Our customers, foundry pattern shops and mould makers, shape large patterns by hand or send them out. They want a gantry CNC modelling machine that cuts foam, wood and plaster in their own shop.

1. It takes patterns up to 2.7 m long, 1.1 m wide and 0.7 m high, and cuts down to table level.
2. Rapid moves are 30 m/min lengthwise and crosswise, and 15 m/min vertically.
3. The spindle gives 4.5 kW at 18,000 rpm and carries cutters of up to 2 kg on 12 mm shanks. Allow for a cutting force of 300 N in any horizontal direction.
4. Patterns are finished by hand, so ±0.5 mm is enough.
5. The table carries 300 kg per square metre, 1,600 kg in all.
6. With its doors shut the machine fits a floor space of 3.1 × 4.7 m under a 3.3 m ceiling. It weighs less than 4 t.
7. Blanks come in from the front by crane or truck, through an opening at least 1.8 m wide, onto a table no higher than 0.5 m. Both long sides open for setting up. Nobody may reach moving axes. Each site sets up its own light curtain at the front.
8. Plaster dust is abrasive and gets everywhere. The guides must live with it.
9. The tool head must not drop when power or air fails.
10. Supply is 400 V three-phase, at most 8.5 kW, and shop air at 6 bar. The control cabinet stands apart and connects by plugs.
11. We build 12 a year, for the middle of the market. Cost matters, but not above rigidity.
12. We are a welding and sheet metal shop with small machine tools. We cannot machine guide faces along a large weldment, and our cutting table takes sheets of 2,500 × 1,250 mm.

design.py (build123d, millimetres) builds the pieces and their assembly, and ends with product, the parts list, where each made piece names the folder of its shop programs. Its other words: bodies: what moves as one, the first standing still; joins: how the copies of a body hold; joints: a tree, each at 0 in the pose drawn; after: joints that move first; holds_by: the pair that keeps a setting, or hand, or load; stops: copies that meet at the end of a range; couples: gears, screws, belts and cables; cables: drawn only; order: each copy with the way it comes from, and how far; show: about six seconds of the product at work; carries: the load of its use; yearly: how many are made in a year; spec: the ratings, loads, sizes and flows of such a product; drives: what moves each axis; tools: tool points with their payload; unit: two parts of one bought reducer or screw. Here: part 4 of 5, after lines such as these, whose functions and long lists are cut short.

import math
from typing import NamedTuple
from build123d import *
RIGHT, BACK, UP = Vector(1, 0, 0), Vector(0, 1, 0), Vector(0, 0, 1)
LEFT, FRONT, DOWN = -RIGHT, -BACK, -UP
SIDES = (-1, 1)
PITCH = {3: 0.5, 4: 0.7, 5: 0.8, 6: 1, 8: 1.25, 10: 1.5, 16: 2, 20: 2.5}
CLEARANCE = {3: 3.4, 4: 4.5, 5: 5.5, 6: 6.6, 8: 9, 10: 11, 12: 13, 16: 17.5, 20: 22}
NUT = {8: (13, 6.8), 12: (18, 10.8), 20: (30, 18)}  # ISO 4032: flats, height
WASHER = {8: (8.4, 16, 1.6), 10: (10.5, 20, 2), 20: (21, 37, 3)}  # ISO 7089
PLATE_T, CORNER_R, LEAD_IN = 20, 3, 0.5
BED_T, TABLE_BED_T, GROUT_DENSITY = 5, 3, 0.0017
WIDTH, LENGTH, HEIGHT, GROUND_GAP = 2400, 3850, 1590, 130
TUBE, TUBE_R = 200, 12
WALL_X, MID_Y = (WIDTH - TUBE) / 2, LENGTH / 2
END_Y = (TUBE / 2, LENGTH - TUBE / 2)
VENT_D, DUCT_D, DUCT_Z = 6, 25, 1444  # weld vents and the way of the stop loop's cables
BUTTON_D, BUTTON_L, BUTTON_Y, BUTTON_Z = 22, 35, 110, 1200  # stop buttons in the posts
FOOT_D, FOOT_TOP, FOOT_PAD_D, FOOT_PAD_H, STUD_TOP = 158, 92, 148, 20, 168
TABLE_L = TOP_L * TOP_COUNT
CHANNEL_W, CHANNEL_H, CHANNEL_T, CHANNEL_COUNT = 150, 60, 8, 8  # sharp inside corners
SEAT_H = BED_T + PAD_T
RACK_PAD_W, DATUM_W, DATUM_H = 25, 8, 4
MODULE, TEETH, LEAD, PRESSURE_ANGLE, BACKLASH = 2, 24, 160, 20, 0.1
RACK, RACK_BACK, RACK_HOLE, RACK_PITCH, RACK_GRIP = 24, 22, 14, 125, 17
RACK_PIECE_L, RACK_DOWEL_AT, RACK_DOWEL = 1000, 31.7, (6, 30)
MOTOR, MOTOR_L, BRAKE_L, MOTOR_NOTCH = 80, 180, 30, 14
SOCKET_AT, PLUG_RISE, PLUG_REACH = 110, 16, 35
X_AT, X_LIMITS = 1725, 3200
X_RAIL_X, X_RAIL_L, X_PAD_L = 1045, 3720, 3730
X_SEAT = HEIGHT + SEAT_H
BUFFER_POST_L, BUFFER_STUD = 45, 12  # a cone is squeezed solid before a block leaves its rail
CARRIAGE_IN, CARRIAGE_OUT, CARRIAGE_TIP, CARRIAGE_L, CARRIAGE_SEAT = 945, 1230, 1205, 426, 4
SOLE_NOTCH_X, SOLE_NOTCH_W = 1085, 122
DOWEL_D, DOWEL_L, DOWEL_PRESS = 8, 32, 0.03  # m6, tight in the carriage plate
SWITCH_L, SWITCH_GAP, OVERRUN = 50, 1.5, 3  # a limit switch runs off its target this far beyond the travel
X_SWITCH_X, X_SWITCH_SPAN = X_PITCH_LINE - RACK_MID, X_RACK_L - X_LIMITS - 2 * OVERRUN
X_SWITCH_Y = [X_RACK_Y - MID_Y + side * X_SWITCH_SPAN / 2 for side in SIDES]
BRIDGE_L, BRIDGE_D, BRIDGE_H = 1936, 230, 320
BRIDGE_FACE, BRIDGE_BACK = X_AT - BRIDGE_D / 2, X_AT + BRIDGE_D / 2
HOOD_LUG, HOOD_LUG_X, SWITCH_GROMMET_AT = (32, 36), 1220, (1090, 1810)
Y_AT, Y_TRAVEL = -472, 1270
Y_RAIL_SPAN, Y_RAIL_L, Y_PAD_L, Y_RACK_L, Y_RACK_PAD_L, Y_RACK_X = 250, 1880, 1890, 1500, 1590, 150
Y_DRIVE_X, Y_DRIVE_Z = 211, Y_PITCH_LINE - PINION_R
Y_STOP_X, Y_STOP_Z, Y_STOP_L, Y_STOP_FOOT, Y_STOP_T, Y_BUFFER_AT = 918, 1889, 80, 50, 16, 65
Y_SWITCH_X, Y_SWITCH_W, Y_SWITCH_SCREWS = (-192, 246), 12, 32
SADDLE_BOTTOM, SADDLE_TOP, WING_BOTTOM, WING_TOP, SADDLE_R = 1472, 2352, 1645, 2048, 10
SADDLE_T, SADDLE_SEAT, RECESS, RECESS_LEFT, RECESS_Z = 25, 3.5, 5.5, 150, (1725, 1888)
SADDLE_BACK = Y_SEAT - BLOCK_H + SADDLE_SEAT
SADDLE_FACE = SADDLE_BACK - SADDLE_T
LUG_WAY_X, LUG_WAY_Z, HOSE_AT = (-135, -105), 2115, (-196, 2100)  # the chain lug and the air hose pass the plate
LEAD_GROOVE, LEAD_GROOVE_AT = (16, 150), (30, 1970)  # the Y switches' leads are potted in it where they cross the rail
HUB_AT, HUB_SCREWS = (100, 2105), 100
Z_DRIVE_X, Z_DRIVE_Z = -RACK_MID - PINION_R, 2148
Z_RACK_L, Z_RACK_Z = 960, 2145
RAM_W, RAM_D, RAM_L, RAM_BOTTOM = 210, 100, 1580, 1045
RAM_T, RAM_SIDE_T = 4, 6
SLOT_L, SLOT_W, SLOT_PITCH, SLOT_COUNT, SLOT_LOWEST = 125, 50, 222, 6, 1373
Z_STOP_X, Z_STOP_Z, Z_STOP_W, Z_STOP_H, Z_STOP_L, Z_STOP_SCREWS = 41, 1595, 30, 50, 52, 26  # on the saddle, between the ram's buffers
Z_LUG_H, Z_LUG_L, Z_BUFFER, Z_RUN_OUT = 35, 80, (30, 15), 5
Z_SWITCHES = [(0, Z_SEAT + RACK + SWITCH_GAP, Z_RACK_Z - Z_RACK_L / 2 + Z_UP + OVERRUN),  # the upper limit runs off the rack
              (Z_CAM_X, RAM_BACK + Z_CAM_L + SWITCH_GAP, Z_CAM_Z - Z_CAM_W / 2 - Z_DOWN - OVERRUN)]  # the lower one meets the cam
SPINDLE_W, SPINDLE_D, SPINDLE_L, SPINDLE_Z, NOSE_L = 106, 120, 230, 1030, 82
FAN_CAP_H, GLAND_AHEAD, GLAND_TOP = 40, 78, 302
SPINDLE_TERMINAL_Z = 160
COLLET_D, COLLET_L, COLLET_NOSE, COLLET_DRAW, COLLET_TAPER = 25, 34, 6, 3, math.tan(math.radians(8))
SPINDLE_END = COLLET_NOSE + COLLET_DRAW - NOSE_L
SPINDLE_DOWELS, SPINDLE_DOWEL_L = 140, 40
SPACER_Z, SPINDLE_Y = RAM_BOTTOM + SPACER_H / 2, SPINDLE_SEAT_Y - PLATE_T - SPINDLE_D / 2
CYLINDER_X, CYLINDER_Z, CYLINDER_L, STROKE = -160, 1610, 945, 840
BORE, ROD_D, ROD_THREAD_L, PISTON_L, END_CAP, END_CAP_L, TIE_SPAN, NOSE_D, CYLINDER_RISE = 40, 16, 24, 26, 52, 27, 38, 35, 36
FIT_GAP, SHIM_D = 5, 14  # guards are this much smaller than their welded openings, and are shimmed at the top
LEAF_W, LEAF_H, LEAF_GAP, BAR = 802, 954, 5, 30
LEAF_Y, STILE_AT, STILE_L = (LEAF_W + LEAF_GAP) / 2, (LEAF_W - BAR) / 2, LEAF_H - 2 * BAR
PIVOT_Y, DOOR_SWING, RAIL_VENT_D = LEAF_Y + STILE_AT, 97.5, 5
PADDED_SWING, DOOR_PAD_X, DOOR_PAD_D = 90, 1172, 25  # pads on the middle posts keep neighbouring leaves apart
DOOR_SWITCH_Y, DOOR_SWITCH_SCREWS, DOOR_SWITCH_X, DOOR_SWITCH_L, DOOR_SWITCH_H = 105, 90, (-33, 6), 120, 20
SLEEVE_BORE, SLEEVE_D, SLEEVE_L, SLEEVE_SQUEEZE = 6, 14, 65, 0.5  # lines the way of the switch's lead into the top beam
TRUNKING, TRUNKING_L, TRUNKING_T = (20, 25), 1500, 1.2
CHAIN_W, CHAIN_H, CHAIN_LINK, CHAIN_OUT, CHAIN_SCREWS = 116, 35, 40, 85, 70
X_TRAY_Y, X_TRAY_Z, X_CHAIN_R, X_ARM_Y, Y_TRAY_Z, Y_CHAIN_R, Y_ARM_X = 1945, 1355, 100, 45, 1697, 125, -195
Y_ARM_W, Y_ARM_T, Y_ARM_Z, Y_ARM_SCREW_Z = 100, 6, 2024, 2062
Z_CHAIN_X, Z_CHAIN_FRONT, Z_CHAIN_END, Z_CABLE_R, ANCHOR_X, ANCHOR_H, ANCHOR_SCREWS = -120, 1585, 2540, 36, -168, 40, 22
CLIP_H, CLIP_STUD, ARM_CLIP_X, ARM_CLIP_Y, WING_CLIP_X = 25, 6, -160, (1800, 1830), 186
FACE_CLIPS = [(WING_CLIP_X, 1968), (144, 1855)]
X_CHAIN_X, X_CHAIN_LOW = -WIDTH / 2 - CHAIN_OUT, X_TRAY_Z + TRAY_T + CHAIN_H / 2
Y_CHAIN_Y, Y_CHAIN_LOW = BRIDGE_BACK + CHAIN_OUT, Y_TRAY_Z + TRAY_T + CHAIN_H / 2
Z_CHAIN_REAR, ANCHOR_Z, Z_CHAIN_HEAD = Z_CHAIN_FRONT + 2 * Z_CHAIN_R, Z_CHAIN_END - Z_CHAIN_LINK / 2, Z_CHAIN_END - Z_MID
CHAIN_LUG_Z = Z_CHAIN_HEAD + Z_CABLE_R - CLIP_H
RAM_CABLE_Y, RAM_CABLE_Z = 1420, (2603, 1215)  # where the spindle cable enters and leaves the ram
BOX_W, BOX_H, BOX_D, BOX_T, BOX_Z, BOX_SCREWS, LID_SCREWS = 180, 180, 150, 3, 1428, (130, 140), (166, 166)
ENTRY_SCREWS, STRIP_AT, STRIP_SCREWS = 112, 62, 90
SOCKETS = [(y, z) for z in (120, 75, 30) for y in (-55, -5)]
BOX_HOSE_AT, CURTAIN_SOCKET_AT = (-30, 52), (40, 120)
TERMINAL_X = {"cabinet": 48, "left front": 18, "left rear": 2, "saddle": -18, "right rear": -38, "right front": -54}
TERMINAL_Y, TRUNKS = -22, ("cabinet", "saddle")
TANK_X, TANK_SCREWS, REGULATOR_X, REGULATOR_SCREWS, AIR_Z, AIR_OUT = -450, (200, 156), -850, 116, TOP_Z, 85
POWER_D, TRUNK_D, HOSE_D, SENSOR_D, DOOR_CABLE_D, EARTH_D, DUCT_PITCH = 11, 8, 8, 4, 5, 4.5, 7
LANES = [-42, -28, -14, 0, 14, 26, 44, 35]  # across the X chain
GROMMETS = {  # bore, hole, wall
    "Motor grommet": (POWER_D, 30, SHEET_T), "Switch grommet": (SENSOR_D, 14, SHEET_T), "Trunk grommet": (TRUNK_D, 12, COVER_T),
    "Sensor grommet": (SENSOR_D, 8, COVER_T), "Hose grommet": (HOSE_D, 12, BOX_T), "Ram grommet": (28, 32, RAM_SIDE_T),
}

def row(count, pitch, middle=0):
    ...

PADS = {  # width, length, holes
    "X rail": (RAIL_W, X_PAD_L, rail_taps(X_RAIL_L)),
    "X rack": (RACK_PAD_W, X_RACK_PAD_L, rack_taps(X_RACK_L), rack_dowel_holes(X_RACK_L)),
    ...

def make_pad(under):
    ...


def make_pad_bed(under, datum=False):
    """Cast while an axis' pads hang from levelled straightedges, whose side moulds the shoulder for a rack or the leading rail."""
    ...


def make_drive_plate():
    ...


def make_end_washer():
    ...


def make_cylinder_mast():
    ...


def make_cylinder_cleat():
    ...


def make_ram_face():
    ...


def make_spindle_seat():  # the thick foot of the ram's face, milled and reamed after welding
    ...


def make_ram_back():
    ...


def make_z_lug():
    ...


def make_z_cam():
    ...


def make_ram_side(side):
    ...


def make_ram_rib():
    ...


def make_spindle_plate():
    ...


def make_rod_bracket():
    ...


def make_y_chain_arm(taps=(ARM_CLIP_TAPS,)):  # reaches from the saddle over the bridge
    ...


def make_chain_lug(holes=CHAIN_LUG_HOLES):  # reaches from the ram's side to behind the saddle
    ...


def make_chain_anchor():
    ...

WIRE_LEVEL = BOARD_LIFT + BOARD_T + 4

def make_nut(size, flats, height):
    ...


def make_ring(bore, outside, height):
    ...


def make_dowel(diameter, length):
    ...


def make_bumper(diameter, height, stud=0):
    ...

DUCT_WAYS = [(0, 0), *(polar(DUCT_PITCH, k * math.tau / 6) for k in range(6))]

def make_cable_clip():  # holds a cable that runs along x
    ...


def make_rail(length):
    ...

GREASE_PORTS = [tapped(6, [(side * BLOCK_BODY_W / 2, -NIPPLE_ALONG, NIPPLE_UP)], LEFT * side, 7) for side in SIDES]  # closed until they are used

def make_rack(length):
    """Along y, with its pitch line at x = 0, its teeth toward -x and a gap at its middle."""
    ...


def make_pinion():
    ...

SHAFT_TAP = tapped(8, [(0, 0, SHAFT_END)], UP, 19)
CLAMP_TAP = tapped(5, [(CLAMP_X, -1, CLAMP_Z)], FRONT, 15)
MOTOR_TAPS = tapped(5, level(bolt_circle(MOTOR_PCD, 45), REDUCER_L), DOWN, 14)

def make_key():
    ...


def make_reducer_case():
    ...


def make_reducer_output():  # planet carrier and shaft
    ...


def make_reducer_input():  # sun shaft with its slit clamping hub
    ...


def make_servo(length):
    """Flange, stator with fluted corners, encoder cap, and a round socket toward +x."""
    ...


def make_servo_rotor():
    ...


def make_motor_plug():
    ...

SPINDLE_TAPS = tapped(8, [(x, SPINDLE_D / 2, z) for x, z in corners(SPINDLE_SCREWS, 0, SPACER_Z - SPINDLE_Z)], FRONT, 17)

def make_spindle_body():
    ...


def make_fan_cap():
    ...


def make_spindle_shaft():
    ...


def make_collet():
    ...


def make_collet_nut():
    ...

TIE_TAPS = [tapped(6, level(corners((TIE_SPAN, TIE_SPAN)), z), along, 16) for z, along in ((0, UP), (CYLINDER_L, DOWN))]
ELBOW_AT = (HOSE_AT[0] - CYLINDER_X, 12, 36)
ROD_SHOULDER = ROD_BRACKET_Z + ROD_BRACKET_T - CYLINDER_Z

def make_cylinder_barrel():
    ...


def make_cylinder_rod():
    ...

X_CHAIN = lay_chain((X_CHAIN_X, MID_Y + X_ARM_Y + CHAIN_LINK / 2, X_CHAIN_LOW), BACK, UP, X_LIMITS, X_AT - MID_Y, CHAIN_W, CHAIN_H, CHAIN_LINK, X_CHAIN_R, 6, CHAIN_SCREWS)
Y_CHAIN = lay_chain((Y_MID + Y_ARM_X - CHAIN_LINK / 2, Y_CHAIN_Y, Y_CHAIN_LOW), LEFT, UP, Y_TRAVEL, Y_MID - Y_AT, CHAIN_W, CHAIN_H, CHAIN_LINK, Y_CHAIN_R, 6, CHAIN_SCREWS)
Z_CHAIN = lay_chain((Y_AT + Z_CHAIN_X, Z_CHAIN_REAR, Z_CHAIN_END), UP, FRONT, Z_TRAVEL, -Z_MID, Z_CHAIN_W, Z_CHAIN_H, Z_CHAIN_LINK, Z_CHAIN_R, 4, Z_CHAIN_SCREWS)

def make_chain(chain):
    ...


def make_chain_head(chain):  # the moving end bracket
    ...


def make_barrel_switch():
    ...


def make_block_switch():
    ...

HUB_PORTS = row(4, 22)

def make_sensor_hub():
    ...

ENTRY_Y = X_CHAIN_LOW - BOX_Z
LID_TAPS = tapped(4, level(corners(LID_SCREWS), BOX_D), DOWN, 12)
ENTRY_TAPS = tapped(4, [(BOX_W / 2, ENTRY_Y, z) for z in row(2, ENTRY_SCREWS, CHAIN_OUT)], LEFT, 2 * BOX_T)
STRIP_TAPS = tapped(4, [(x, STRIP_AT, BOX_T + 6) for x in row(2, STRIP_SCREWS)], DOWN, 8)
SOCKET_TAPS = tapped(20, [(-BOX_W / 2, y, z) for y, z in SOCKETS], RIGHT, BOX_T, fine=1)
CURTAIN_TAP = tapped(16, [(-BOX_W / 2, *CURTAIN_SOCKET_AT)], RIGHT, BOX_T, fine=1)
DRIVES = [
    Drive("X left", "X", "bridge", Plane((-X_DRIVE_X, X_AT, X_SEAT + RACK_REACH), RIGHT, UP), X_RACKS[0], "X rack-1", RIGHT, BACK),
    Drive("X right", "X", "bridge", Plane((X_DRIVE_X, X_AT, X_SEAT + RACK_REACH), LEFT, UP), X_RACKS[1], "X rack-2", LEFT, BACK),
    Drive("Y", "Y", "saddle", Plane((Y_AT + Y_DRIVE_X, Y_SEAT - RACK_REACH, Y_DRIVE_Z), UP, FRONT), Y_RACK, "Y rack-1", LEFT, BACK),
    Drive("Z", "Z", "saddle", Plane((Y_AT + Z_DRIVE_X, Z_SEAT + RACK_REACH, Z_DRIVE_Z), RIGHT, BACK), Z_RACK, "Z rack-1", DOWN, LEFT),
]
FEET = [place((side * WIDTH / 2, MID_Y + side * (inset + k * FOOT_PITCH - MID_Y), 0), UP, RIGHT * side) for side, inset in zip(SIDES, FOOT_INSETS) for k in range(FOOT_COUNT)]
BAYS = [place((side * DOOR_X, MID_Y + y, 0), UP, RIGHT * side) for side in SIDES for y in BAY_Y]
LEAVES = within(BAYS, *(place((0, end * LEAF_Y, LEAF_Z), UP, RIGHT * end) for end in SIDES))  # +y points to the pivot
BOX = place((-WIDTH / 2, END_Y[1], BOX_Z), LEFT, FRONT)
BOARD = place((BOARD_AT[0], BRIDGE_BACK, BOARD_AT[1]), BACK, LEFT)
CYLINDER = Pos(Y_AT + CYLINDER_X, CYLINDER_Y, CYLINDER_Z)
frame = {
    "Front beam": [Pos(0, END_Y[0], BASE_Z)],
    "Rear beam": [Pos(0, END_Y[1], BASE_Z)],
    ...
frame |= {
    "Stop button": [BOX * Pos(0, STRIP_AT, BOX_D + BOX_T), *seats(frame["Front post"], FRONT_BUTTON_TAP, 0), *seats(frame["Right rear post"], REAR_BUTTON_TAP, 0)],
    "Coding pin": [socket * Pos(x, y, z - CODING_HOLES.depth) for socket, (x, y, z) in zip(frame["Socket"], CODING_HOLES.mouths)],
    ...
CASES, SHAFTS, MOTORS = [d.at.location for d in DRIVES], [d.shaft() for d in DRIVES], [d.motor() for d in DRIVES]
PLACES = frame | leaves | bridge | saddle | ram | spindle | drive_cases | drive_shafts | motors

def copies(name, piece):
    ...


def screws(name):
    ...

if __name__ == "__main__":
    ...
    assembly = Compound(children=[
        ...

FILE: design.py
        *screws("Z stop screw"),  # Z stop screw
        *screws("Z block screw"),  # Z block screw
        *copies("Y switch", make_block_switch()),  # Y switch
        *copies("Sensor hub", make_sensor_hub()),  # Sensor hub
        *screws("Sensor screw"),  # Sensor screw
        *copies("Z switch", make_barrel_switch()),  # Z switch
        *copies("Z switch nut", make_nut(12, 18, 6)),  # Z switch nut
        *copies("Cylinder mast", make_cylinder_mast()),  # Cylinder mast
        *screws("Mast screw"),  # Mast screw
        *copies("Cylinder barrel", make_cylinder_barrel()),  # Cylinder barrel
        *copies("Cylinder cleat", make_cylinder_cleat()),  # Cylinder cleat
        *copies("Y chain arm", make_y_chain_arm()),  # Y chain arm
        *screws("Y arm screw"),  # Y arm screw
        *copies("Y chain head", make_chain_head(Y_CHAIN)),  # Y chain head
        *screws("Y chain head screw"),  # Y chain head screw
        *copies("Chain anchor", make_chain_anchor()),  # Chain anchor
        *copies("Saddle clip", make_cable_clip()),  # Saddle clip
        *copies("Z chain", make_chain(Z_CHAIN)),  # Z chain
        *screws("Z chain foot screw"),  # Z chain foot screw
        *screws("Tie screw"),  # Tie screw
        *screws("Cleat screw"),  # Cleat screw
        *screws("Anchor screw"),  # Anchor screw
        *copies("Ram face", make_ram_face()),  # Ram face
        *copies("Ram back", make_ram_back()),  # Ram back
        *copies("Ram left side", make_ram_side(-1)),  # Ram left side
        *copies("Ram right side", make_ram_side(1)),  # Ram right side
        *copies("Ram rib", make_ram_rib()),  # Ram rib
        *copies("Spindle seat", make_spindle_seat()),  # Spindle seat
        *copies("Z lug", make_z_lug()),  # Z lug
        *copies("Z buffer", make_bumper(*Z_BUFFER, BUFFER_STUD)),  # Z buffer
        *copies("Z cam", make_z_cam()),  # Z cam
        *copies("Ram clip", make_cable_clip()),  # Ram clip
        *copies("Chain lug", make_chain_lug()),  # Chain lug
        *copies("Z chain head", make_chain_head(Z_CHAIN)),  # Z chain head
        *screws("Z chain head screw"),  # Z chain head screw
        *copies("Z rail pad", make_pad("Z rail")),  # Z rail pad
        *copies("Z rack pad", make_pad("Z rack")),  # Z rack pad
        *copies("Z datum bed", make_pad_bed("Z rail", datum=True)),  # Z datum bed
        *copies("Z rail bed", make_pad_bed("Z rail")),  # Z rail bed
        *copies("Z rack bed", make_pad_bed("Z rack", datum=True)),  # Z rack bed
        *screws("Z pad screw"),  # Z pad screw
        *copies("Z rack dowel", make_dowel(*RACK_DOWEL)),  # Z rack dowel
        *copies("Z rail", make_rail(RAM_L)),  # Z rail
        *copies("Z rack", make_rack(Z_RACK_L)),  # Z rack
        *copies("Spindle plate", make_spindle_plate()),  # Spindle plate
        *copies("Spindle dowel", make_dowel(DOWEL_D, SPINDLE_DOWEL_L)),  # Spindle dowel
        *copies("Spindle body", make_spindle_body()),  # Spindle body
        *copies("Fan cap", make_fan_cap()),  # Fan cap
        *copies("Rod bracket", make_rod_bracket()),  # Rod bracket
        *copies("Cylinder rod", make_cylinder_rod()),  # Cylinder rod
        *copies("Rod nut", make_nut(12, *NUT[12])),  # Rod nut
        *screws("Z rail screw"),  # Z rail screw
        *screws("Z rack screw"),  # Z rack screw
        *screws("Spindle screw"),  # Spindle screw
        *screws("Spindle plate screw"),  # Spindle plate screw
        *screws("Rod bracket screw"),  # Rod bracket screw
        *copies("Spindle shaft", make_spindle_shaft()),  # Spindle shaft
        *copies("Collet", make_collet()),  # Collet
        *copies("Collet nut", make_collet_nut()),  # Collet nut
        *copies("Drive plate", make_drive_plate()),  # Drive plate
        *copies("Drive washer", make_ring(*WASHER[8])),  # Drive washer
        *screws("Drive screw"),  # Drive screw
        *copies("Reducer case", make_reducer_case()),  # Reducer case
        *screws("Reducer screw"),  # Reducer screw
        *screws("Motor screw"),  # Motor screw
        *copies("Motor plug", make_motor_plug()),  # Motor plug
        *copies("Reducer output", make_reducer_output()),  # Reducer output
        *copies("Key", make_key()),  # Key
        *copies("Pinion", make_pinion()),  # Pinion
        *copies("End washer", make_end_washer()),  # End washer
        *screws("Pinion screw"),  # Pinion screw
        *copies("Servo", make_servo(MOTOR_L)),  # Servo
        *copies("Servo rotor", make_servo_rotor()),  # Servo rotor
        *copies("Brake servo", make_servo(MOTOR_L + BRAKE_L)),  # Brake servo
        *copies("Brake servo rotor", make_servo_rotor()),  # Brake servo rotor
        *copies("Reducer input", make_reducer_input()),  # Reducer input
        *screws("Hub screw"),  # Hub screw
    ])


# ---------------------------------------------------------------- the product

def all_of(*pieces):
    return [f"{piece}-{k + 1}" for piece in pieces for k in range(len(PLACES[piece]))]


def share(k, count, *pieces):
    """The copies that belong to the k-th of count like units."""
    return [copy for piece in pieces for i, copy in enumerate(all_of(piece)) if i * count // len(PLACES[piece]) == k]


def plane_of(copy):
    piece, _, number = copy.rpartition("-")
    return Plane(PLACES[piece][int(number) - 1])


def put(names, way, travel):
    return {"put": [names] if isinstance(names, str) else names, "from": way, "travel": travel}


def fit(names, travel=60):
    """Steps that bring each copy in along its own z."""
    ways = {}
    for copy in names:
        ways.setdefault(tuple(round(v) for v in plane_of(copy).z_dir), []).append(copy)
    return [put(alike, way, travel) for way, alike in ways.items()]


def pour(*pieces):
    return {"put": all_of(*pieces), "in_place": "poured"}


def group(name, first, *steps):
    return {"group": name, "steps": [{"put": [first] if isinstance(first, str) else first}, *steps]}


def female(*groups):
    return [{"male": False, "d": h.thread, "pitch": h.pitch, "from": m, "to": Vector(m) + h.along * h.thread_depth} for h in groups for m in h.mouths]


def thread(male, d, pitch, start, end):
    return [{"male": male, "d": d, "pitch": pitch, "from": start, "to": end}]


def bought(name, finish, material, grams, threads=()):
    return {"bought": name, "finish": finish, "material": material, "grams": grams, "threads": threads}


def grout(volume, finish):
    return bought("steel-filled epoxy grout, cast in place", finish, "epoxy resin", round(volume * GROUT_DENSITY, -1))


STEEL, STRONG_STEEL, SHEET = "mild steel S235", "structural steel S355", "steel DC01"
ALUMINIUM, HARD_ALUMINIUM, PROFILE = "aluminium 6061-T6", "aluminium 7075-T6", "aluminium 6063-T6"
WHITE, LIGHT_GREY, GREY, DARK_GREY = "white paint", "#b8b8ba paint", "#9a9a9a paint", "#7e807e paint"
MADE = {
    (STEEL, WHITE): ["Front beam", "Rear beam", "Side beam", "Cross member", "Front post", "Middle post", "Left rear post", "Right rear post",
                     "Left top beam", "Right top beam", "Tie beam", "Post rib", "Tube cap", "X rail pad", "X rack pad", "Bridge face",
                     "Bridge back", "Bridge chord", "Bridge rib", "Bridge end", "Ram left side", "Ram right side"],
    (STEEL, LIGHT_GREY): ["Table channel", "Bridge knee", "Left sole plate", "Right sole plate", "Left carriage plate", "Right carriage plate",
                          "Y rail pad", "Y rack pad", "Switch strip", "Z rail pad", "Z rack pad", "Hood lug"],
    (STEEL, GREY): ["Foot plate", "Foot gusset", "X chain arm", "Y chain arm", "Chain anchor", "Cylinder cleat",
                    "X front tray", "X rear tray", "Y tray", "Door sill", "Door header", "Z stop"],
    (STRONG_STEEL, GREY): ["Y stop"],
    (STEEL, DARK_GREY): ["X stop", "Buffer post", "Ram face", "Ram back", "Ram rib", "Chain lug", "Spindle seat", "Z lug", "Z cam"],
    (STEEL, "black paint"): ["Door lug", "Rod bracket"],
    (STEEL, "#1c9c1c paint"): ["Door handle"],
    (SHEET, WHITE): ["Door skin", "Rear panel"],
    (SHEET, LIGHT_GREY): ["Left hood", "Right hood", "Housing back"],
    (ALUMINIUM, LIGHT_GREY): ["Table top"],
    (ALUMINIUM, GREY): ["Drive plate", "Spindle plate", "Cylinder mast"],
    (HARD_ALUMINIUM, GREY): ["Saddle plate"],
    (PROFILE, "aluminium"): ["Door stile", "Handle stile", "Door rail", "Door top rail"],
    ("stainless steel 303", "stainless steel"): ["Door pivot", "End washer"],
    ("acetal (POM)", "black plastic"): ["Pivot bush"],
    ("PC", "clear"): ["Door pane", "Rear pane"],
    ("acrylic", "#4c4c4c plastic"): ["Housing pane"],
    ("PA12", "grey plastic"): ["Board cover"],
    ("FR4", "green plastic"): ["Sensor board"],
}
RACK_SET = "helical rack and pinion set, module 2, 24 teeth, hardened and ground"
REDUCER = "planetary reducer size 90, 10:1, 100 N m rated, with clamping hub"
SERVO = "AC servo motor 80 mm, 400 V 1 kW, 3.18 N m, 3000 rpm, absolute encoder"
SERVO_SOCKET = thread(True, 20, 1, (MOTOR / 2, 0, SOCKET_AT), (MOTOR / 2 + 8, 0, SOCKET_AT))
ROUTER_SPINDLE = "air-cooled spindle motor 380 V 4.5 kW, 18000 rpm, ER25, with thermal switch"
AIR_CYLINDER = f"air cylinder ISO 15552 {BORE} x {STROKE}, 10 bar, cushioned, extended rod, side port with push-in elbow"
MACHINE_FOOT = "levelling machine mount 160, M20, 20 kN"
ENCLOSURE = "die-cast terminal enclosure 180 x 180 x 150"
GUIDE_BLOCK = bought("flanged linear guide block, size 30, with double seals and a scraper at each end", "#d01010 paint", "steel", 1150)
BARREL_SWITCH = bought("inductive proximity switch M12x1, 24 V PNP, NO and NC outputs, range 4 mm", "stainless steel", "brass", 30, thread(True, 12, 1, (0, 0, 0), (0, 0, SWITCH_L - 5)))
SHIM = bought(f"pack of shim washers {CLEARANCE[6]} x {SHIM_D}, stacked to suit", "stainless steel", "steel", 5)
CABLE_CLIP = bought(f"stand-off cable tie mount {CLIP_H} high, stud M5, with its tie", "grey plastic", "PA6", 4, thread(True, 5, PITCH[5], (0, 0, 0), (0, 0, -CLIP_STUD)))
BUFFER_THREAD, SOCKET_THREAD = thread(True, 8, PITCH[8], (0, 0, 0), (0, 0, -BUFFER_STUD)), thread(True, 20, 1, (0, 0, 0), (0, 0, -12))
EARTHED = ("Frame", "Bridge", "Saddle", "Ram")
BOUGHT = {
    "Levelling foot": bought(MACHINE_FOOT, WHITE, "steel", 3400, thread(True, 20, PITCH[20], (0, 0, FOOT_TOP + 3), (0, 0, STUD_TOP))),
    "Foot pad": bought(MACHINE_FOOT, "black rubber", "rubber NBR", 800),
    "Levelling nut": {"bought": "ISO4032 M20"}, "Foot nut": {"bought": "ISO4032 M20"}, "Foot washer": {"bought": "ISO7089 M20"},
    "X rail": bought(f"profile guide rail size 30 x {X_RAIL_L}", "steel", "steel", 16600),
    "Y rail": bought(f"profile guide rail size 30 x {Y_RAIL_L}", "steel", "steel", 8400),
    "Z rail": bought(f"profile guide rail size 30 x {RAM_L}", "steel", "steel", 7060),
    "X block": GUIDE_BLOCK, "Y block": GUIDE_BLOCK, "Z block": GUIDE_BLOCK | {"threads": female(*GREASE_PORTS)},
    "Grease nipple": bought("grease nipple DIN 71412 A M6", "zinc steel", "steel", 3, thread(True, 6, PITCH[6], (0, 0, 0), (0, 0, -5))),
    **{f"{axis} {kind} bed": grout(length * (width * BED_T + (kind != "rail") * DATUM_W * (SEAT_H + DATUM_H)), WHITE if axis == "X" else LIGHT_GREY)
       for axis in "XYZ" for kind, under in (("datum", "rail"), ("rail", "rail"), ("rack", "rack")) for width, length, *_ in [PADS[f"{axis} {under}"]]},
    "Table bed": grout(CHANNEL_W * TABLE_L * TABLE_BED_T, LIGHT_GREY),
    "Sole bed": grout(((CARRIAGE_OUT - CARRIAGE_IN) * BRIDGE_D - (CARRIAGE_OUT - SOLE_NOTCH_X) * SOLE_NOTCH_W) * BED_T, LIGHT_GREY),
    **{f"{axis} rack dowel": {"bought": "ISO2338 {}x{}".format(*RACK_DOWEL)} for axis in "XYZ"},
    "X rack": bought(RACK_SET, "steel", "steel", 14000),
    "Y rack": bought(RACK_SET, "steel", "steel", 5640),
    "Z rack": bought(RACK_SET, "steel", "steel", 4030),
    "Pinion": bought(RACK_SET, "blackened steel", "steel", 420),
    "Key": bought("parallel key DIN 6885 A 6 x 6 x 32", "steel", "steel", 9),
    "Reducer case": bought(REDUCER, "aluminium", "aluminium", 1500, female(MOTOR_TAPS)),
    "Reducer output": bought(REDUCER, "steel", "steel", 1100, female(SHAFT_TAP)),
    "Reducer input": bought(REDUCER, "steel", "steel", 300, female(CLAMP_TAP)),
    "Servo": bought(SERVO, "#303030 paint", "aluminium", 2700, SERVO_SOCKET),
    "Servo rotor": bought(SERVO, "steel", "steel", 1200),
    "Brake servo": bought(SERVO + ", 24 V holding brake", "#303030 paint", "aluminium", 3400, SERVO_SOCKET),
    "Brake servo rotor": bought(SERVO + ", 24 V holding brake", "steel", "steel", 1200),

    "Motor plug": bought("keyed angled hybrid servo plug, 630 V 15 A", "#303030 paint", "zinc", 70, thread(False, 20, 1, (0, 0, 0), (0, 0, 9))),
    "Drive washer": {"bought": "ISO7089 M8"}, "Sole washer": {"bought": "ISO7089 M10"},
    "Sole dowel": {"bought": f"ISO2338 {DOWEL_D}x{DOWEL_L}"}, "Spindle dowel": {"bought": f"ISO2338 {DOWEL_D}x{SPINDLE_DOWEL_L}"},
    "Spindle body": bought(ROUTER_SPINDLE, "#a8a8a8 paint", "aluminium", 7500, female(SPINDLE_TAPS)),
    "Fan cap": bought(ROUTER_SPINDLE, "#2a2a2a plastic", "PA6", 200),
    "Spindle shaft": bought(ROUTER_SPINDLE, "steel", "steel", 3300, thread(True, 32, 1.5, (0, 0, SPINDLE_END), (0, 0, -56))),
    "Collet": bought("collet ER25, 12 mm", "steel", "steel", 55),
    "Collet nut": bought("collet nut ER25, M32x1.5", "steel", "steel", 110, thread(False, 32, 1.5, (0, 0, COLLET_NOSE), (0, 0, 22))),
    "Cylinder barrel": bought(AIR_CYLINDER, "#6f45dd paint", "aluminium", 2600, female(*TIE_TAPS)),
    "Cylinder rod": bought(AIR_CYLINDER, "chrome", "steel", 1600, thread(True, 12, 1.25, (0, 0, ROD_SHOULDER - ROD_THREAD_L), (0, 0, ROD_SHOULDER))),
    "Rod nut": {"bought": "ISO4032 M12x1.25"},  # in fine pitch it is sold as ISO 8673
    "Air tank": bought("air receiver 5 l, 11 bar, with feet, safety valve and drain", "#2850a0 paint", "steel", 3500),
    "Air regulator": bought("relieving filter regulator G1/4 with gauge, check valve and inlet coupling", "grey plastic", "aluminium", 600),
    "X buffer": bought("rubber buffer cone 30 x 60, stud M8", "black rubber", "rubber NR", 50, BUFFER_THREAD),
    "Y buffer": bought("rubber buffer cone 30 x 30, stud M8", "black rubber", "rubber NR", 35, thread(True, 8, PITCH[8], (0, 0, 0), (0, 0, -Y_STOP_T - 9))),
    "Y buffer nut": {"bought": "ISO4032 M8"},
    "Z buffer": bought("polyurethane stop buffer 30 x 15, 90 Shore A, stud M8", "black rubber", "TPU", 28, BUFFER_THREAD),
    "Header shim": SHIM, "Panel shim": SHIM, "Saddle clip": CABLE_CLIP, "Ram clip": CABLE_CLIP,
    "Trunking": bought(f"self-adhesive cable trunking 20 x 25, {TRUNKING_L} long", "grey plastic", "PVC", 210),
    "Door pad": bought("self-adhesive rubber stop 25 x 8", "light grey plastic", "rubber EPDM", 5),
    "Door catch": bought("double magnetic door catch, 2 x 40 N", "grey plastic", "PA6", 60),
    "Door strike": bought("self-adhesive steel strike 18 x 12", "zinc steel", "steel", 2),
    "Switch target": bought("coded tongue actuator for a guard lock", "stainless steel", "steel", 35),
    "Door switch": bought("guard lock with safety switch, bistable, 1000 N, 24 V 0.3 A, two channels, with hand release", "grey plastic", "PBT-GF30", 160),
    "X switch": BARREL_SWITCH, "Z switch": BARREL_SWITCH,
    "X switch nut": {"bought": "ISO4035 M12x1"}, "Z switch nut": {"bought": "ISO4035 M12x1"},  # the switches' own nuts
    "Y switch": bought("inductive proximity switch, block form, flush, 24 V PNP, range 4 mm", "black plastic", "PBT-GF30", 20),
    "Sensor hub": bought("passive sensor distributor 4 x M8, 24 V 2 A", "black plastic", "PBT-GF30", 90),
    **{f"{axis} chain{part}": bought(f"energy chain {size}, R{chain.radius}, end brackets with brass thread inserts and strain relief", "black plastic", "PA6-GF30", grams, female(taps))
       for axis, chain, size, masses in (("X", X_CHAIN, "100 x 25", (2700, 70)), ("Y", Y_CHAIN, "100 x 25", (1400, 70)), ("Z", Z_CHAIN, "20 x 14", (190, 7)))
       for part, taps, grams in zip(("", " head"), chain.taps(), masses)},
    **{name: bought(f"split grommet {bore} x {hole} x {wall}", "black rubber", "rubber EPDM", 3) for name, (bore, hole, wall) in GROMMETS.items()},
    "Cable bush": bought(f"rubber cable sleeve {SLEEVE_BORE} x {SLEEVE_D} x {SLEEVE_L}", "black rubber", "rubber EPDM", 9),
    "Duct seal": bought(f"sealing grommet for seven cables, hole {DUCT_D}", "black rubber", "rubber EPDM", 9),
    "Duct plug": bought(f"blind grommet, hole {DUCT_D}", "black rubber", "rubber EPDM", 9),
    **{f"{body} earth terminal": bought("two-way earth terminal 10 mm2, M6 fixing", "brass", "brass", 24) for body in EARTHED},
    **{f"{body} earth washer": bought("serrated lock washer DIN 6798 A 6.4", "zinc steel", "steel", 0.4) for body in EARTHED},
    "Terminal box": bought(ENCLOSURE, LIGHT_GREY, "aluminium", 1200, female(LID_TAPS, ENTRY_TAPS, STRIP_TAPS, SOCKET_TAPS, CURTAIN_TAP)),
    "Box lid": bought("lid for " + ENCLOSURE, LIGHT_GREY, "aluminium", 290),
    "Cable entry": bought("split cable entry plate with strain relief, 8 ways", "black plastic", "PA6", 25),
    "Terminal strip": bought("terminal strip, 12 three-level terminals on DIN rail, 24 A", "grey plastic", "PA6", 130),
    "Socket": bought("hybrid power panel connector M23, codable, 630 V 30 A", "nickel", "brass", 55, SOCKET_THREAD),
    "Coding pin": bought("coding pin for a power connector M23", "red plastic", "PA6", 0.1),
    "Signal socket": bought("signal panel connector M23, 19 poles, 63 V 8 A", "nickel", "brass", 55, SOCKET_THREAD),
    "Curtain socket": bought("panel connector M12, 8 poles, 30 V 2 A", "nickel", "brass", 25, thread(True, 16, 1, (0, 0, 0), (0, 0, -12))),
    "Stop button": bought("emergency stop button 22 mm, two NC contacts, 24 V 3 A", "red plastic", "PA6", 50, thread(True, BUTTON_D, 1.5, (0, 0, 0), (0, 0, -BUTTON_L))),
    "Button nut": bought("ring nut M22x1.5", "black plastic", "PA6", 4, thread(False, 22, 1.5, (0, 0, 0), (0, 0, 6))),
    "Board spacer": bought("spacer 3.2 x 6 x 6", "white plastic", "PA6", 0.2),
}

STATORS, ROTORS = all_of("Servo", "Brake servo"), all_of("Servo rotor", "Brake servo rotor")
LEAF_NAMES = [f"{side} {bay} door {kind}" for side in ("left", "right") for bay in ("front", "rear") for kind in ("plain leaf", "handle leaf")]
LEAF_PIECES = ("Door rail", "Door top rail", "Door skin", "Door pane", "Door pivot", "Pivot screw", "Corner screw", "Door strike", "Switch target", "Target screw")
HANDLE_PIECES = ("Door handle", "Handle screw", "Door lug", "Lug screw")
POSTS = all_of("Front post", "Left rear post", "Right rear post")
TOP_BEAMS, END_BEAMS = all_of("Left top beam", "Right top beam"), all_of("Front beam", "Rear beam")
SOLES, CARRIAGES = all_of("Left sole plate", "Right sole plate"), all_of("Left carriage plate", "Right carriage plate")
HOODS, RAM_SIDES = all_of("Left hood", "Right hood"), all_of("Ram left side", "Ram right side")
AXES = {"X": BACK, "Y": RIGHT, "Z": UP}


def meeting_stile(leaf):
    return f"Handle stile-{leaf // 2 + 1}" if leaf % 2 else f"Door stile-{len(LEAVES) + leaf // 2 + 1}"


def door_stop(leaf):
    """How far a leaf opens, and what it meets there."""
    pivot = (LEAVES[leaf] * Pos(0, STILE_AT, (BAR - LEAF_H) / 2)).position
    post, pad = (min(stops, key=lambda stop: (plane_of(stop).origin - pivot).length) for stops in (POSTS, all_of("Door pad")))
    return (PADDED_SWING, pad) if abs(pivot.Y - MID_Y) < TUBE else (DOOR_SWING, post)


def joined(how, some, others):
    return [[a, b, how] for a in some for b in others]


def paired(how, some, others):
    """Each of some is joined to its share of the others."""
    return [[some[k * len(some) // len(others)], b, how] for k, b in enumerate(others)]


def wall_welds(k):
    side_beam, middle, top = f"Side beam-{k + 1}", f"Middle post-{k + 1}", TOP_BEAMS[k]
    plates, gussets = share(k, 2, "Foot plate"), share(k, 2, "Foot gusset")
    first_cap, last_cap = share(1, 2, "Tube cap")[k::2][::SIDES[k]]
    return (joined("weld", [side_beam], [*END_BEAMS, *all_of("Cross member"), middle, *plates[1:-1], *gussets[2:-2]])
            + joined("weld", [top], [*POSTS[k::2], middle])
            + paired("weld", [END_BEAMS[1 - k], END_BEAMS[k]], [plates[0], plates[-1]])
            + paired("weld", [first_cap, first_cap, side_beam if k else last_cap, last_cap], gussets[:2] + gussets[-2:]))


def seat_joins(axis, hosts):
    rail_beds, rack_beds, rack_pads = all_of(f"{axis} datum bed", f"{axis} rail bed"), all_of(f"{axis} rack bed"), all_of(f"{axis} rack pad")
    return [*paired("glue", hosts, rail_beds), *paired("glue", rail_beds, all_of(f"{axis} rail pad")),
            *paired("glue", hosts, rack_beds), *paired("glue", rack_beds, rack_pads), *paired("press", rack_pads, all_of(f"{axis} rack dowel"))]


# All welds are MIG. The bushes are pressed in until their barbs snap behind the wall.
JOINS = [  # the panes lie on a bead of elastic polyurethane, drawn without thickness
    *wall_welds(0), *wall_welds(1), *paired("weld", END_BEAMS, POSTS), *joined("weld", ["Tie beam-1"], POSTS[2:]),
    *paired("weld", POSTS, all_of("Post rib")), *paired("weld", POSTS, share(0, 2, "Tube cap")), *paired("weld", END_BEAMS, share(1, 2, "Tube cap")),
    *paired("weld", all_of("Foot plate"), all_of("Foot gusset")), *joined("weld", all_of("Table channel"), END_BEAMS + all_of("Cross member")),
    *joined("weld", ["Bridge face-1"], all_of("Bridge chord", "Bridge rib", "Bridge end", "Switch strip")),
    *joined("weld", all_of("Bridge chord"), all_of("Bridge rib", "Bridge end", "Bridge back")), *joined("weld", ["Bridge chord-1"], SOLES),
    *paired("weld", SOLES, all_of("Bridge knee")), *paired("weld", all_of("Bridge end"), all_of("Bridge knee")),
    *joined("weld", RAM_SIDES, all_of("Ram face", "Ram back", "Ram rib")), *joined("weld", ["Ram face-1", "Ram rib-1"], ["Spindle seat-1"]),
    *joined("weld", ["Ram back-1"], all_of("Ram rib", "Z lug", "Z cam")),
    *[join for axis, hosts in (("X", TOP_BEAMS), ("Y", ["Bridge face-1"]), ("Z", ["Ram back-1"])) for join in seat_joins(axis, hosts)],
    *paired("glue", all_of("Table channel"), all_of("Table bed")), *joined("glue", all_of("Table bed"), all_of("Table top")),
    *paired("glue", SOLES, all_of("Sole bed")), ["Y tray-1", "Trunking-1", "glue"], *paired("glue", all_of("Middle post") * 2, all_of("Door pad")),
    ["Ram left side-1", "Chain lug-1", "weld"], *paired("weld", HOODS, all_of("Housing back")), *paired("weld", HOODS, all_of("Hood lug")),
    *paired("glue", all_of("Door skin"), all_of("Door pane")), *paired("glue", all_of("Rear panel"), all_of("Rear pane")),
    *paired("glue", HOODS, all_of("Housing pane")), *paired("glue", all_of("Door top rail"), all_of("Door strike")),
    *paired("press", all_of("Socket"), all_of("Coding pin")), *joined("press", ["Spindle plate-1"], all_of("Spindle dowel")),
    *[join for k in range(len(BAYS)) for how in ("press", "snap") for join in paired(how, share(k, len(BAYS), "Door sill", "Door header"), share(k, len(BAYS), "Pivot bush"))],
    *paired("press", all_of("Door header"), all_of("Cable bush")),
    *paired("press", CARRIAGES, all_of("Sole dowel")), *paired("clamp", all_of("Reducer input"), ROTORS),
    *paired("snap", all_of("Housing back"), all_of("Motor grommet")), *paired("snap", all_of("Housing back"), all_of("Switch grommet")),
    *joined("snap", ["Board cover-1"], all_of("Trunk grommet", "Sensor grommet")), *joined("snap", ["Ram left side-1"], all_of("Ram grommet")),
    ["Terminal box-1", "Hose grommet-1", "snap"], ["Left rear post-1", "Duct seal-1", "snap"], *paired("snap", POSTS, all_of("Duct plug")),
]


def guide_steps(axis):
    """The leading rail and the racks are pushed against their shoulders; the other rail is drawn tight last, as the blocks run along it."""
    def of_axis(*pieces):
        return [f"{axis} {piece}" for piece in pieces]
    layers = (("rail pad", "rack pad"), ("pad screw",), ("rack dowel",), ("rail", "rack"), ("rail screw", "rack screw"))
    return [pour(*of_axis("datum bed", "rail bed", "rack bed")), *[step for layer in layers for step in fit(all_of(*of_axis(*layer)))]]


def frame_steps():
    return [
        {"put": ["Side beam-1"]}, put(all_of("Cross member"), RIGHT, 60), put("Side beam-2", RIGHT, 60), put("Front beam-1", FRONT, 60), put("Rear beam-1", BACK, 60),
        put(POSTS + all_of("Middle post"), UP, 60), put(all_of("Post rib"), UP, 250), put(TOP_BEAMS, UP, 250), put("Tie beam-1", UP, 250), *fit(all_of("Tube cap")),
        put(all_of("Foot plate"), DOWN, 40), put(share(0, 2, "Foot gusset"), LEFT, 150), put(share(1, 2, "Foot gusset"), RIGHT, 150),
        put(all_of("Table channel"), UP, 100),
        *[step for k in range(len(FEET)) for step in (
            group(f"foot {k + 1}", share(k, len(FEET), "Levelling foot", "Foot pad"), put(f"Levelling nut-{k + 1}", UP, 90)), put(f"@foot {k + 1}", DOWN, 70))],
        *fit(all_of("Foot washer")), *fit(all_of("Foot nut")), *guide_steps("X"),
        pour("Table bed"), *[put(top, UP, 100) for top in all_of("Table top")],  # hung level from the X rails until the beds have set
    ]


def leaf_steps(k):
    leaf, out = Plane(LEAVES[k]), Plane(BAYS[k // 2]).x_dir
    bottom, top = share(k, len(LEAVES), "Door rail", "Door top rail")
    steps = [put(f"Door pane-{k + 1}", -out, 30), put(f"Door stile-{k + 1}", leaf.y_dir, 30), put(meeting_stile(k), -leaf.y_dir, 30),
             put(bottom, DOWN, 30), put(top, UP, 30), *fit(share(k, len(LEAVES), "Door pivot", "Door strike", "Switch target")),
             *fit(share(k, len(LEAVES), "Pivot screw", "Corner screw", "Target screw"))]
    if k % 2:
        steps += fit(share(k // 2, len(BAYS), "Door handle", "Door lug")) + fit(share(k // 2, len(BAYS), "Handle screw", "Lug screw"))
    return [group(LEAF_NAMES[k], f"Door skin-{k + 1}", *steps), put("@" + LEAF_NAMES[k], UP, LEAF_H + 40)]


def bay_steps(k):
    """Both leaves are stood in their sill and capped by their header; the set slides in between the beams."""
    out, bushes = Plane(BAYS[k]).x_dir, share(k, len(BAYS), "Pivot bush")
    header = group(f"header {k + 1}", f"Door header-{k + 1}", put(bushes[2:] + [f"Door catch-{k + 1}"], DOWN, 30), *fit(share(k, len(BAYS), "Catch screw")))
    return [group(f"bay {k + 1}", f"Door sill-{k + 1}", put(bushes[:2], UP, 30), *leaf_steps(2 * k), *leaf_steps(2 * k + 1), header, put(f"@header {k + 1}", UP, 60)),
            put(f"@bay {k + 1}", out, 300), put(share(k, len(BAYS), "Header shim"), out, 150),
            *[{"put": share(2 * k + i, 2 * len(BAYS), "Track screw"), "path": [way * 70, out * -200, UP * HEIGHT]} for i, way in enumerate((UP, DOWN))],
            *[{"put": share(k, len(BAYS), piece), "path": [*drop, out * -200, UP * HEIGHT]}
              for piece, drop in (("Cable bush", [DOWN * 80]), ("Door switch", []), ("Door switch screw", [DOWN * 80]))]]


def enclosure_steps():
    steps = [step for k in range(len(BAYS)) for step in bay_steps(k)]
    for n in (1, 2):
        steps += [group(f"rear panel {n}", f"Rear panel-{n}", put(f"Rear pane-{n}", FRONT, 30)), put(f"@rear panel {n}", BACK, 100)]
    return [*steps, put(all_of("Panel shim"), BACK, 60), *fit(all_of("Panel screw", "Door pad"))]


def bridge_steps():
    steps = []
    for k, plate in enumerate(CARRIAGES):
        steps += [group(f"carriage {k + 1}", plate, put(share(k, 2, "X block"), DOWN, 40), *fit(share(k, 2, "X block screw", "X switch", "Sole dowel")), *fit(share(k, 2, "X switch nut"))),
                  put(f"@carriage {k + 1}", FRONT, X_AT + CARRIAGE_L)]
    saddle_group = group("saddle", "Saddle plate-1", put(all_of("Y block", "Y switch", "Sensor hub", "Z switch"), BACK, 60), put(all_of("Z block", "Cylinder mast"), FRONT, 60),
                         *fit(all_of("Y block screw", "Z block screw", "Sensor screw", "Mast screw", "Z switch nut")), *fit(all_of("Grease nipple"), 160))
    bridge_group = group(
        "bridge", "Bridge face-1", put(all_of("Bridge chord"), BACK, 60), put(all_of("Bridge rib", "Bridge end"), BACK, 250), put("Bridge back-1", BACK, 60),
        put(SOLES, DOWN, 60), put(all_of("Bridge knee"), UP, 350), put("Switch strip-1", FRONT, 60),
        *guide_steps("Y"), saddle_group, put("@saddle", LEFT, 1100))
    return [*steps, bridge_group, pour("Sole bed"), put("@bridge", UP, 300), *fit(all_of("Sole washer")), *fit(all_of("Sole bolt"))]


def ram_steps():
    spindle_group = group("spindle", all_of("Spindle body", "Fan cap", "Spindle shaft"), put("Collet-1", DOWN, 50), put("Collet nut-1", DOWN, 50),
                          put("Spindle plate-1", BACK, 40), *fit(all_of("Spindle dowel")), *fit(all_of("Spindle screw")))
    ram_group = group(
        "ram", "Ram back-1", put(RAM_SIDES, FRONT, 60), put(all_of("Ram rib"), FRONT, 120), put("Spindle seat-1", FRONT, 60), put("Ram face-1", FRONT, 60),
        put("Chain lug-1", LEFT, 40), *fit(all_of("Z lug", "Z cam")), *fit(all_of("Ram clip"), 25),
        *fit(all_of("Ram grommet", "Ram earth terminal")), *fit(all_of("Ram earth washer")), *fit(all_of("Ram earth screw")),
        *guide_steps("Z"), spindle_group, put("@spindle", FRONT, 60), *fit(all_of("Spindle plate screw"), 160), *fit(all_of("Z buffer")))
    cylinder_group = group("cylinder", all_of("Cylinder barrel", "Cylinder rod"), put(all_of("Cylinder cleat"), BACK, 50), *fit(all_of("Tie screw")))
    under_bridge = [BACK * 700, UP * HEIGHT]
    return [ram_group, put("@ram", UP, RAM_L),
            {"put": ["Z stop-1"], "path": [FRONT * 4, LEFT * Z_STOP_X, DOWN * 200, *under_bridge]}, {"put": all_of("Z stop screw"), "path": under_bridge},
            put("Rod bracket-1", LEFT, 40), *fit(all_of("Rod bracket screw")),
            put("Chain anchor-1", BACK, 40), *fit(all_of("Anchor screw")), {"put": all_of("Z chain", "Z chain head"), "from": UP, "travel": 400},
            *fit(all_of("Z chain foot screw", "Z chain head screw")),
            cylinder_group, {"put": ["@cylinder"], "path": [UP * 30, LEFT * 150]}, *fit(all_of("Cleat screw"), 18), *fit(all_of("Rod nut"))]


def drive_steps(k):
    """A drive is built on the bench, dropped in beside its rack and pushed into mesh."""
    drive, n = DRIVES[k], k + 1
    axis, name = drive.at.z_dir, f"{drive.name} drive"
    return [group(name, share(k, len(DRIVES), "Reducer case", "Reducer output", "Reducer input"), put(f"Drive plate-{n}", -axis, 90),
                  *fit(share(k, len(DRIVES), "Reducer screw"), 130), put(f"Key-{n}", Plane(SHAFTS[k]).x_dir, 20), put(f"Pinion-{n}", -axis, 60),
                  put(f"End washer-{n}", -axis, 30), put(f"Pinion screw-{n}", -axis, 40), put([STATORS[k], ROTORS[k]], axis, 60),
                  *fit(share(k, len(DRIVES), "Motor screw", "Hub screw"), 240)),
            {"put": ["@" + name], "path": [drive.at.x_dir * -(2 * MODULE + LEAD_IN), axis * 350]},
            *fit(share(k, len(DRIVES), "Drive washer")), *fit(share(k, len(DRIVES), "Drive screw")), *fit([f"Motor plug-{n}"], 20)]


def finishing_steps():
    steps = []
    for axis, way, pieces in (("X", None, ("Buffer post", "X buffer screw", "X buffer")), ("Y", FRONT, ("Y buffer", "Y buffer nut"))):
        for n, stop in enumerate(all_of(f"{axis} stop"), 1):
            steps += [group(f"{axis} stop {n}", stop, *[step for piece in pieces for step in fit([f"{piece}-{n}"])]),
                      put(f"@{axis} stop {n}", plane_of(stop).z_dir if way is None else way, 120)]
    steps += fit(all_of("X stop screw", "Y stop screw"), 26)
    for k, side in enumerate(SIDES):
        steps += [group(f"housing {k + 1}", HOODS[k], put(share(k, 2, "Hood lug", "Housing back"), BACK, 30),
                        *fit(share(k, 2, "Housing pane", "Motor grommet", "Switch grommet"), 30)),
                  put(f"@housing {k + 1}", RIGHT * side, 350)]
    return steps + fit(all_of("Housing screw", "Hood screw"))


def wiring_steps():
    return [
        put("X front tray-1", LEFT, 60), put("X rear tray-1", LEFT, 60), put("Y tray-1", BACK, 60), *fit(all_of("X tray screw", "Y tray screw")),
        {"put": ["Trunking-1"], "path": [BACK * 20, UP * 80]},
        *fit(all_of("Board spacer")), *fit(all_of("Sensor board")), *fit(all_of("Board screw")),
        group("cover", "Board cover-1", put(all_of("Trunk grommet", "Sensor grommet"), DOWN, 20)), put("@cover", BACK, 60), *fit(all_of("Cover screw")),
        {"put": all_of("X chain", "X chain head"), "path": [UP * 40, LEFT * 200]}, put(all_of("Y chain", "Y chain head"), UP, 110),
        put("X chain arm-1", LEFT, 60), put("Y chain arm-1", BACK, 60), *fit(all_of("X arm screw", "Y arm screw")), *fit(all_of("Saddle clip"), 20),
        *fit(all_of("X chain foot screw", "Y chain foot screw", "X chain head screw", "Y chain head screw"), 25),
        *fit(all_of("Terminal box")), *fit(all_of("Box screw", "Terminal strip"), 170), *fit(all_of("Strip screw"), 170), put("Cable entry-1", UP, 150),
        *fit(all_of("Duct seal", "Duct plug", "Hose grommet", "Frame earth terminal"), 170),
        *fit(all_of("Frame earth washer"), 170), *fit(all_of("Frame earth screw"), 170),
        *fit(all_of("Bridge earth terminal", "Saddle earth terminal")), *fit(all_of("Bridge earth washer", "Saddle earth washer")),
        *fit(all_of("Bridge earth screw", "Saddle earth screw")),
        *fit(all_of("Entry screw", "Socket", "Signal socket", "Curtain socket"), 30), *fit(all_of("Coding pin")), *fit(all_of("Stop button")[1:]),
        group("lid", "Box lid-1", *fit(["Stop button-1"]), *fit(["Button nut-1"])), put("@lid", LEFT, 60),
        *fit(all_of("Lid screw")), *fit(all_of("Air tank", "Air regulator")), *fit(all_of("Air set screw"), 180),
    ]


def cable(d, finish, *legs):
    """A cable through the corners of its legs, each (body, corners) or (body, corners, bend radius)."""
    way = [(leg[0], Vector(p), leg[2] if len(leg) > 2 else 3.2 * d) for leg in legs for p in leg[1]]
    headings = [(b[1] - a[1]).normalized() for a, b in zip(way, way[1:])]
    through = [[way[0][0], way[0][1], headings[0]]]
    for (body, corner, radius), before, after in zip(way[1:], headings, headings[1:]):
        setback = radius * math.tan(math.radians(before.get_angle(after)) / 2)
        for point, heading in ((corner - before * setback, before), (corner + after * setback, after)):
            if (point - through[-1][1]).length > 0.5:
                through.append([body, point, heading])
    return {"d": d, "finish": finish, "through": [*through, [way[-1][0], way[-1][1], headings[-1]]]}


def points(host, *local):
    return [(host * Pos(p)).position for p in local]


def in_chain(chain, lane, fixed, moving):
    r = chain.radius
    return [(fixed, points(chain.at, (chain.fixed_run, -r, lane), (-r, -r, lane), (-r, r, lane)), r), (moving, points(chain.at, (chain.moving_run, r, lane)))]


def from_entry(k, rise_y, top):
    """Out of the box in the k-th lane, along the X tray, through the X chain and up behind the bridge."""
    x = X_CHAIN_X + LANES[k]
    return [("frame", points(BOX, (BOX_W / 2, ENTRY_Y, CHAIN_OUT - LANES[k]))), *in_chain(X_CHAIN, LANES[k], "frame", "bridge"),
            ("bridge", [(x, rise_y, X_CHAIN_LOW + 2 * X_CHAIN_R), (x, rise_y, top)])]


def to_bridge(k, rise_y, top):
    """From the k-th socket, or the hose's grommet, to the bridge."""
    y, z = (*SOCKETS, BOX_HOSE_AT)[k]
    return [("frame", points(BOX, (12 - BOX_W / 2, y, z), (-55, y, z), (60, ENTRY_Y, CHAIN_OUT - LANES[k]))), *from_entry(k, rise_y, top)]


def to_saddle(lane, beyond, top):
    """Through the Y chain, and up behind the saddle so far beyond the chain's arm."""
    x, y = Y_ARM_X - Y_ARM_W / 2 - beyond, Y_CHAIN_Y + lane
    return [*in_chain(Y_CHAIN, lane, "bridge", "saddle"), carried("saddle", (x, y, Y_CHAIN_LOW + 2 * Y_CHAIN_R), (x, y, top))]


def through_arm_clip(k, lane, beyond):
    """From the Y chain to the k-th clip on its arm, and on past the Z chain."""
    y, z = ARM_CLIP_Y[k], Y_ARM_Z + Y_ARM_T / 2 + CLIP_H
    return [*to_saddle(lane, beyond, z), carried("saddle", (Y_ARM_X - Y_ARM_W / 2 - beyond, y, z), (Z_DRIVE_X, y, z))]


def carried(body, *way):
    return body, [(Y_AT + x, y, z) for x, y, z in way]


def at_terminal(name, y, z):
    """From a run behind the bridge at y, z up into a terminal of the sensor board."""
    end = points(BOARD, (TERMINAL_X[name], TERMINAL_Y - 4, WIRE_LEVEL))[0]
    swerve = [(end.X, y, z + 42), (end.X, end.Y, end.Z - 56)] if abs(y - end.Y) > 1 else []
    return [(end.X, y, z), *swerve, end]


def x_switch_cables(side):
    hand, (hole_x, hole_z) = "left" if side < 0 else "right", SWITCH_GROMMET_AT
    x, tail, y = side * X_SWITCH_X, X_SEAT + RACK + SWITCH_GAP + SWITCH_L, BRIDGE_BACK + 10
    front, rear = (X_AT + at for at in X_SWITCH_Y)
    lower, upper = row(2, 6, Y_CHAIN_LOW - 3)
    inside = [(x, front, tail), (x, front, tail + 50), (side * hole_x, front, tail + 90), (side * hole_x, front, hole_z), (side * hole_x, y + 10, hole_z),
              (side * hole_x, y, upper + 30), (side * hole_x, y, upper)]
    outside = [(x, rear, tail), (x, rear, tail + 18), (side * 1000, y, tail + 18), (side * 920, y, lower)]
    return [cable(SENSOR_D, "black rubber", ("bridge", inside + at_terminal(f"{hand} front", y, upper))),
            cable(SENSOR_D, "black rubber", ("bridge", outside + at_terminal(f"{hand} rear", y, lower)))]


def saddle_switch_cables():
    y, port, sunk = SADDLE_BACK + 8, HUB_AT[1] - 27, SADDLE_BACK - RECESS / 2
    upper, left, right, lower = (HUB_AT[0] + x for x in HUB_PORTS)
    (upper_tail, lower_tail), (start, end) = (Vector(at) + BACK * SWITCH_L for at in Z_SWITCHES), row(2, LEAD_GROOVE[1] - 40, LEAD_GROOVE_AT[1])
    ways = [[upper_tail, upper_tail + BACK * 15, (upper, upper_tail.Y + 15, port - 40), (upper, y, port - 12), (upper, y, port)],
            [lower_tail, lower_tail + BACK * 16, (lower, lower_tail.Y + 16, lower_tail.Z), (lower, lower_tail.Y + 16, port - 15), (lower, y, port - 15), (lower, y, port)]]
    for side, at, x, top in zip(SIDES, Y_SWITCH_X, (left, right), (port - 16, port - 22)):
        lane, flat = LEAD_GROOVE_AT[0] + side * 3, SADDLE_BACK + SENSOR_D / 2 + 0.5
        ways.append([(at - side * Y_SWITCH_W / 2, y + 6, Y_STOP_Z), (at - side * 30, y + 6, Y_STOP_Z), (at - side * 80, flat, Y_STOP_Z), (lane, flat, Y_STOP_Z),
                     (lane, sunk, start), (lane, sunk, end), (lane, flat, end + 15), (lane, flat, top), (x, y - 3, top), (x, y, port)])
    return [cable(SENSOR_D, "black rubber", carried("saddle", *way)) for way in ways]


def stop_loop_cables():
    """From each bay's locks and each post's button, inside the tubes and through a way of the duct seal to the terminal strip."""
    locks, buttons, over = frame["Door switch"], frame["Stop button"], BOX_T + 72
    runs = [points(BOX, (8, STRIP_AT, BOX_D + BOX_T - BUTTON_L), (14, STRIP_AT, over + 15), (14, STRIP_AT, BOX_T + 42))]
    for (y, z), x in ((SOCKETS[-1], -33), (CURTAIN_SOCKET_AT, -27)):
        runs.append(points(BOX, (12 - BOX_W / 2, y + 7, z), (-55, y + 7, z), (x, STRIP_AT - 50, BOX_T + 27), (x, STRIP_AT - 20, BOX_T + 27)))
    for plain, handle in zip(locks[::2], locks[1::2]):
        runs.append([points(lock, (DOOR_SWITCH_X[0] + 8, end * DOOR_SWITCH_L / 2, -DOOR_SWITCH_H / 2))[0] for lock, end in zip((handle, plain), SIDES)])
    for source, (u, v) in zip((locks[5], locks[1], *buttons[1:], locks[7], locks[3]), DUCT_WAYS):
        x, y, z, terminal = math.copysign(WALL_X, source.position.X), END_Y[1] - u, DUCT_Z + v, 4 * u + v
        if source in buttons:
            start, turn = points(source, (0, 0, -BUTTON_L), (0, 0, -TUBE / 2))
            lead = [start, turn, (x, turn.Y, z)] if turn.Y < MID_Y else [start, (x, y, turn.Z)]
        else:
            start = source.position
            lead = [start, (start.X, start.Y, z), (x, start.Y + 60, z)]
        runs.append([*lead, (x, y, z), *points(BOX, (u, z - BOX_Z, 20), (terminal, z - BOX_Z - 8, over), (terminal, STRIP_AT + 8, over), (terminal, STRIP_AT + 8, BOX_T + 42))])
    return [cable(DOOR_CABLE_D, "grey plastic", ("frame", run)) for run in runs]


def motor_cables():
    left, right, y_motor, z_motor = (drive.lead() for drive in DRIVES)
    behind, beside = BRIDGE_BACK + 60, BRIDGE_BACK + 18.5
    face, over, ((wing, upper), (inner, lower)) = SADDLE_FACE - CLIP_H, WING_TOP + CLIP_H, FACE_CLIPS
    return [
        cable(POWER_D, "grey plastic", *to_bridge(0, BRIDGE_BACK + 135, left.Z), ("bridge", [(left.X, behind, left.Z), left])),
        cable(POWER_D, "grey plastic", *to_bridge(1, beside, Y_CHAIN_LOW), ("bridge", [(950, beside, Y_CHAIN_LOW), (right.X, behind, Y_CHAIN_LOW), (right.X, behind, right.Z), right])),
        cable(POWER_D, "grey plastic", *to_bridge(2, Y_CHAIN_Y - 16, Y_CHAIN_LOW), *through_arm_clip(1, -16, 17),
              carried("saddle", (wing, SADDLE_BACK + 60, over), (wing, face, over), (wing, face, upper - 20), (inner, face, lower + 20),
                      (inner, face, Y_DRIVE_Z), (inner, face - 70, Y_DRIVE_Z)), ("saddle", [y_motor + BACK * 40, y_motor])),
        cable(POWER_D, "grey plastic", *to_bridge(3, Y_CHAIN_Y, Y_CHAIN_LOW), *to_saddle(0, 17, z_motor.Z), ("saddle", [z_motor + LEFT * 110, z_motor])),
    ]


def spindle_cable():
    over, riser, held = Z_CHAIN_END + Z_CABLE_R, Z_CHAIN_REAR + 2 * Z_CABLE_R, CHAIN_LUG_Z + CLIP_H
    y, top, low, clipped = RAM_CABLE_Y, CHAIN_LUG_Z + 6, RAM_CABLE_Z[1], RAM_SIDE_T + CLIP_H - RAM_W / 2
    inside, outside, gland = Z_CHAIN_X + 2 * Z_CABLE_R, clipped - 2 * Z_CABLE_R, SPINDLE_Y - GLAND_AHEAD
    return cable(POWER_D, "grey plastic", *to_bridge(4, Y_CHAIN_Y + 16, Y_CHAIN_LOW), *to_saddle(16, 30, 2200), carried("saddle", (Z_CHAIN_X, riser, 2200)),
                 (*carried("saddle", (Z_CHAIN_X, riser, over), (Z_CHAIN_X, Z_CHAIN_REAR, over)), Z_CABLE_R), *in_chain(Z_CHAIN, 0, "saddle", "ram"),
                 (*carried("ram", (Z_CHAIN_X, Z_CHAIN_FRONT, held), (Z_CHAIN_X, y + 95, held), (Z_CHAIN_X, y + 45, top), (Z_CHAIN_X, y - 6, top),
                           (inside, y - 6, top), (inside, y - 6, top - 200), (clipped, y, top - 300),
                           (clipped, y, low), (outside, y, low), (outside, y - 60, low),
                           (-SPINDLE_W / 2 - 30, gland, SLOT_LOWEST), (0, gland, SLOT_LOWEST), (0, gland, SPINDLE_Z + SPINDLE_TERMINAL_Z)), Z_CABLE_R))


def air_hoses():
    y, (hole_x, hole_z), elbow = LENGTH + AIR_OUT, HOSE_AT, points(CYLINDER, ELBOW_AT)[0]
    x, behind, below = -WIDTH / 2 - BOX_HOSE_AT[1], LENGTH + 25, BOX_Z + BOX_HOSE_AT[0]
    from_tank = [(TANK_X + 220, y, AIR_Z), (TANK_X + 270, y, AIR_Z), (TANK_X + 270, behind, below), (x, behind, below)]
    return [cable(HOSE_D, "blue plastic", ("frame", [(REGULATOR_X + 25, y, AIR_Z), (TANK_X - 220, y, AIR_Z)])),
            cable(HOSE_D, "blue plastic", ("frame", from_tank), *to_bridge(6, Y_CHAIN_Y + 32, Y_CHAIN_LOW), *to_saddle(32, 50, hole_z),
                  carried("saddle", (Y_ARM_X - Y_ARM_W, 1800, hole_z), (hole_x, 1650, hole_z), (hole_x, elbow.Y, hole_z)), ("saddle", [elbow]))]
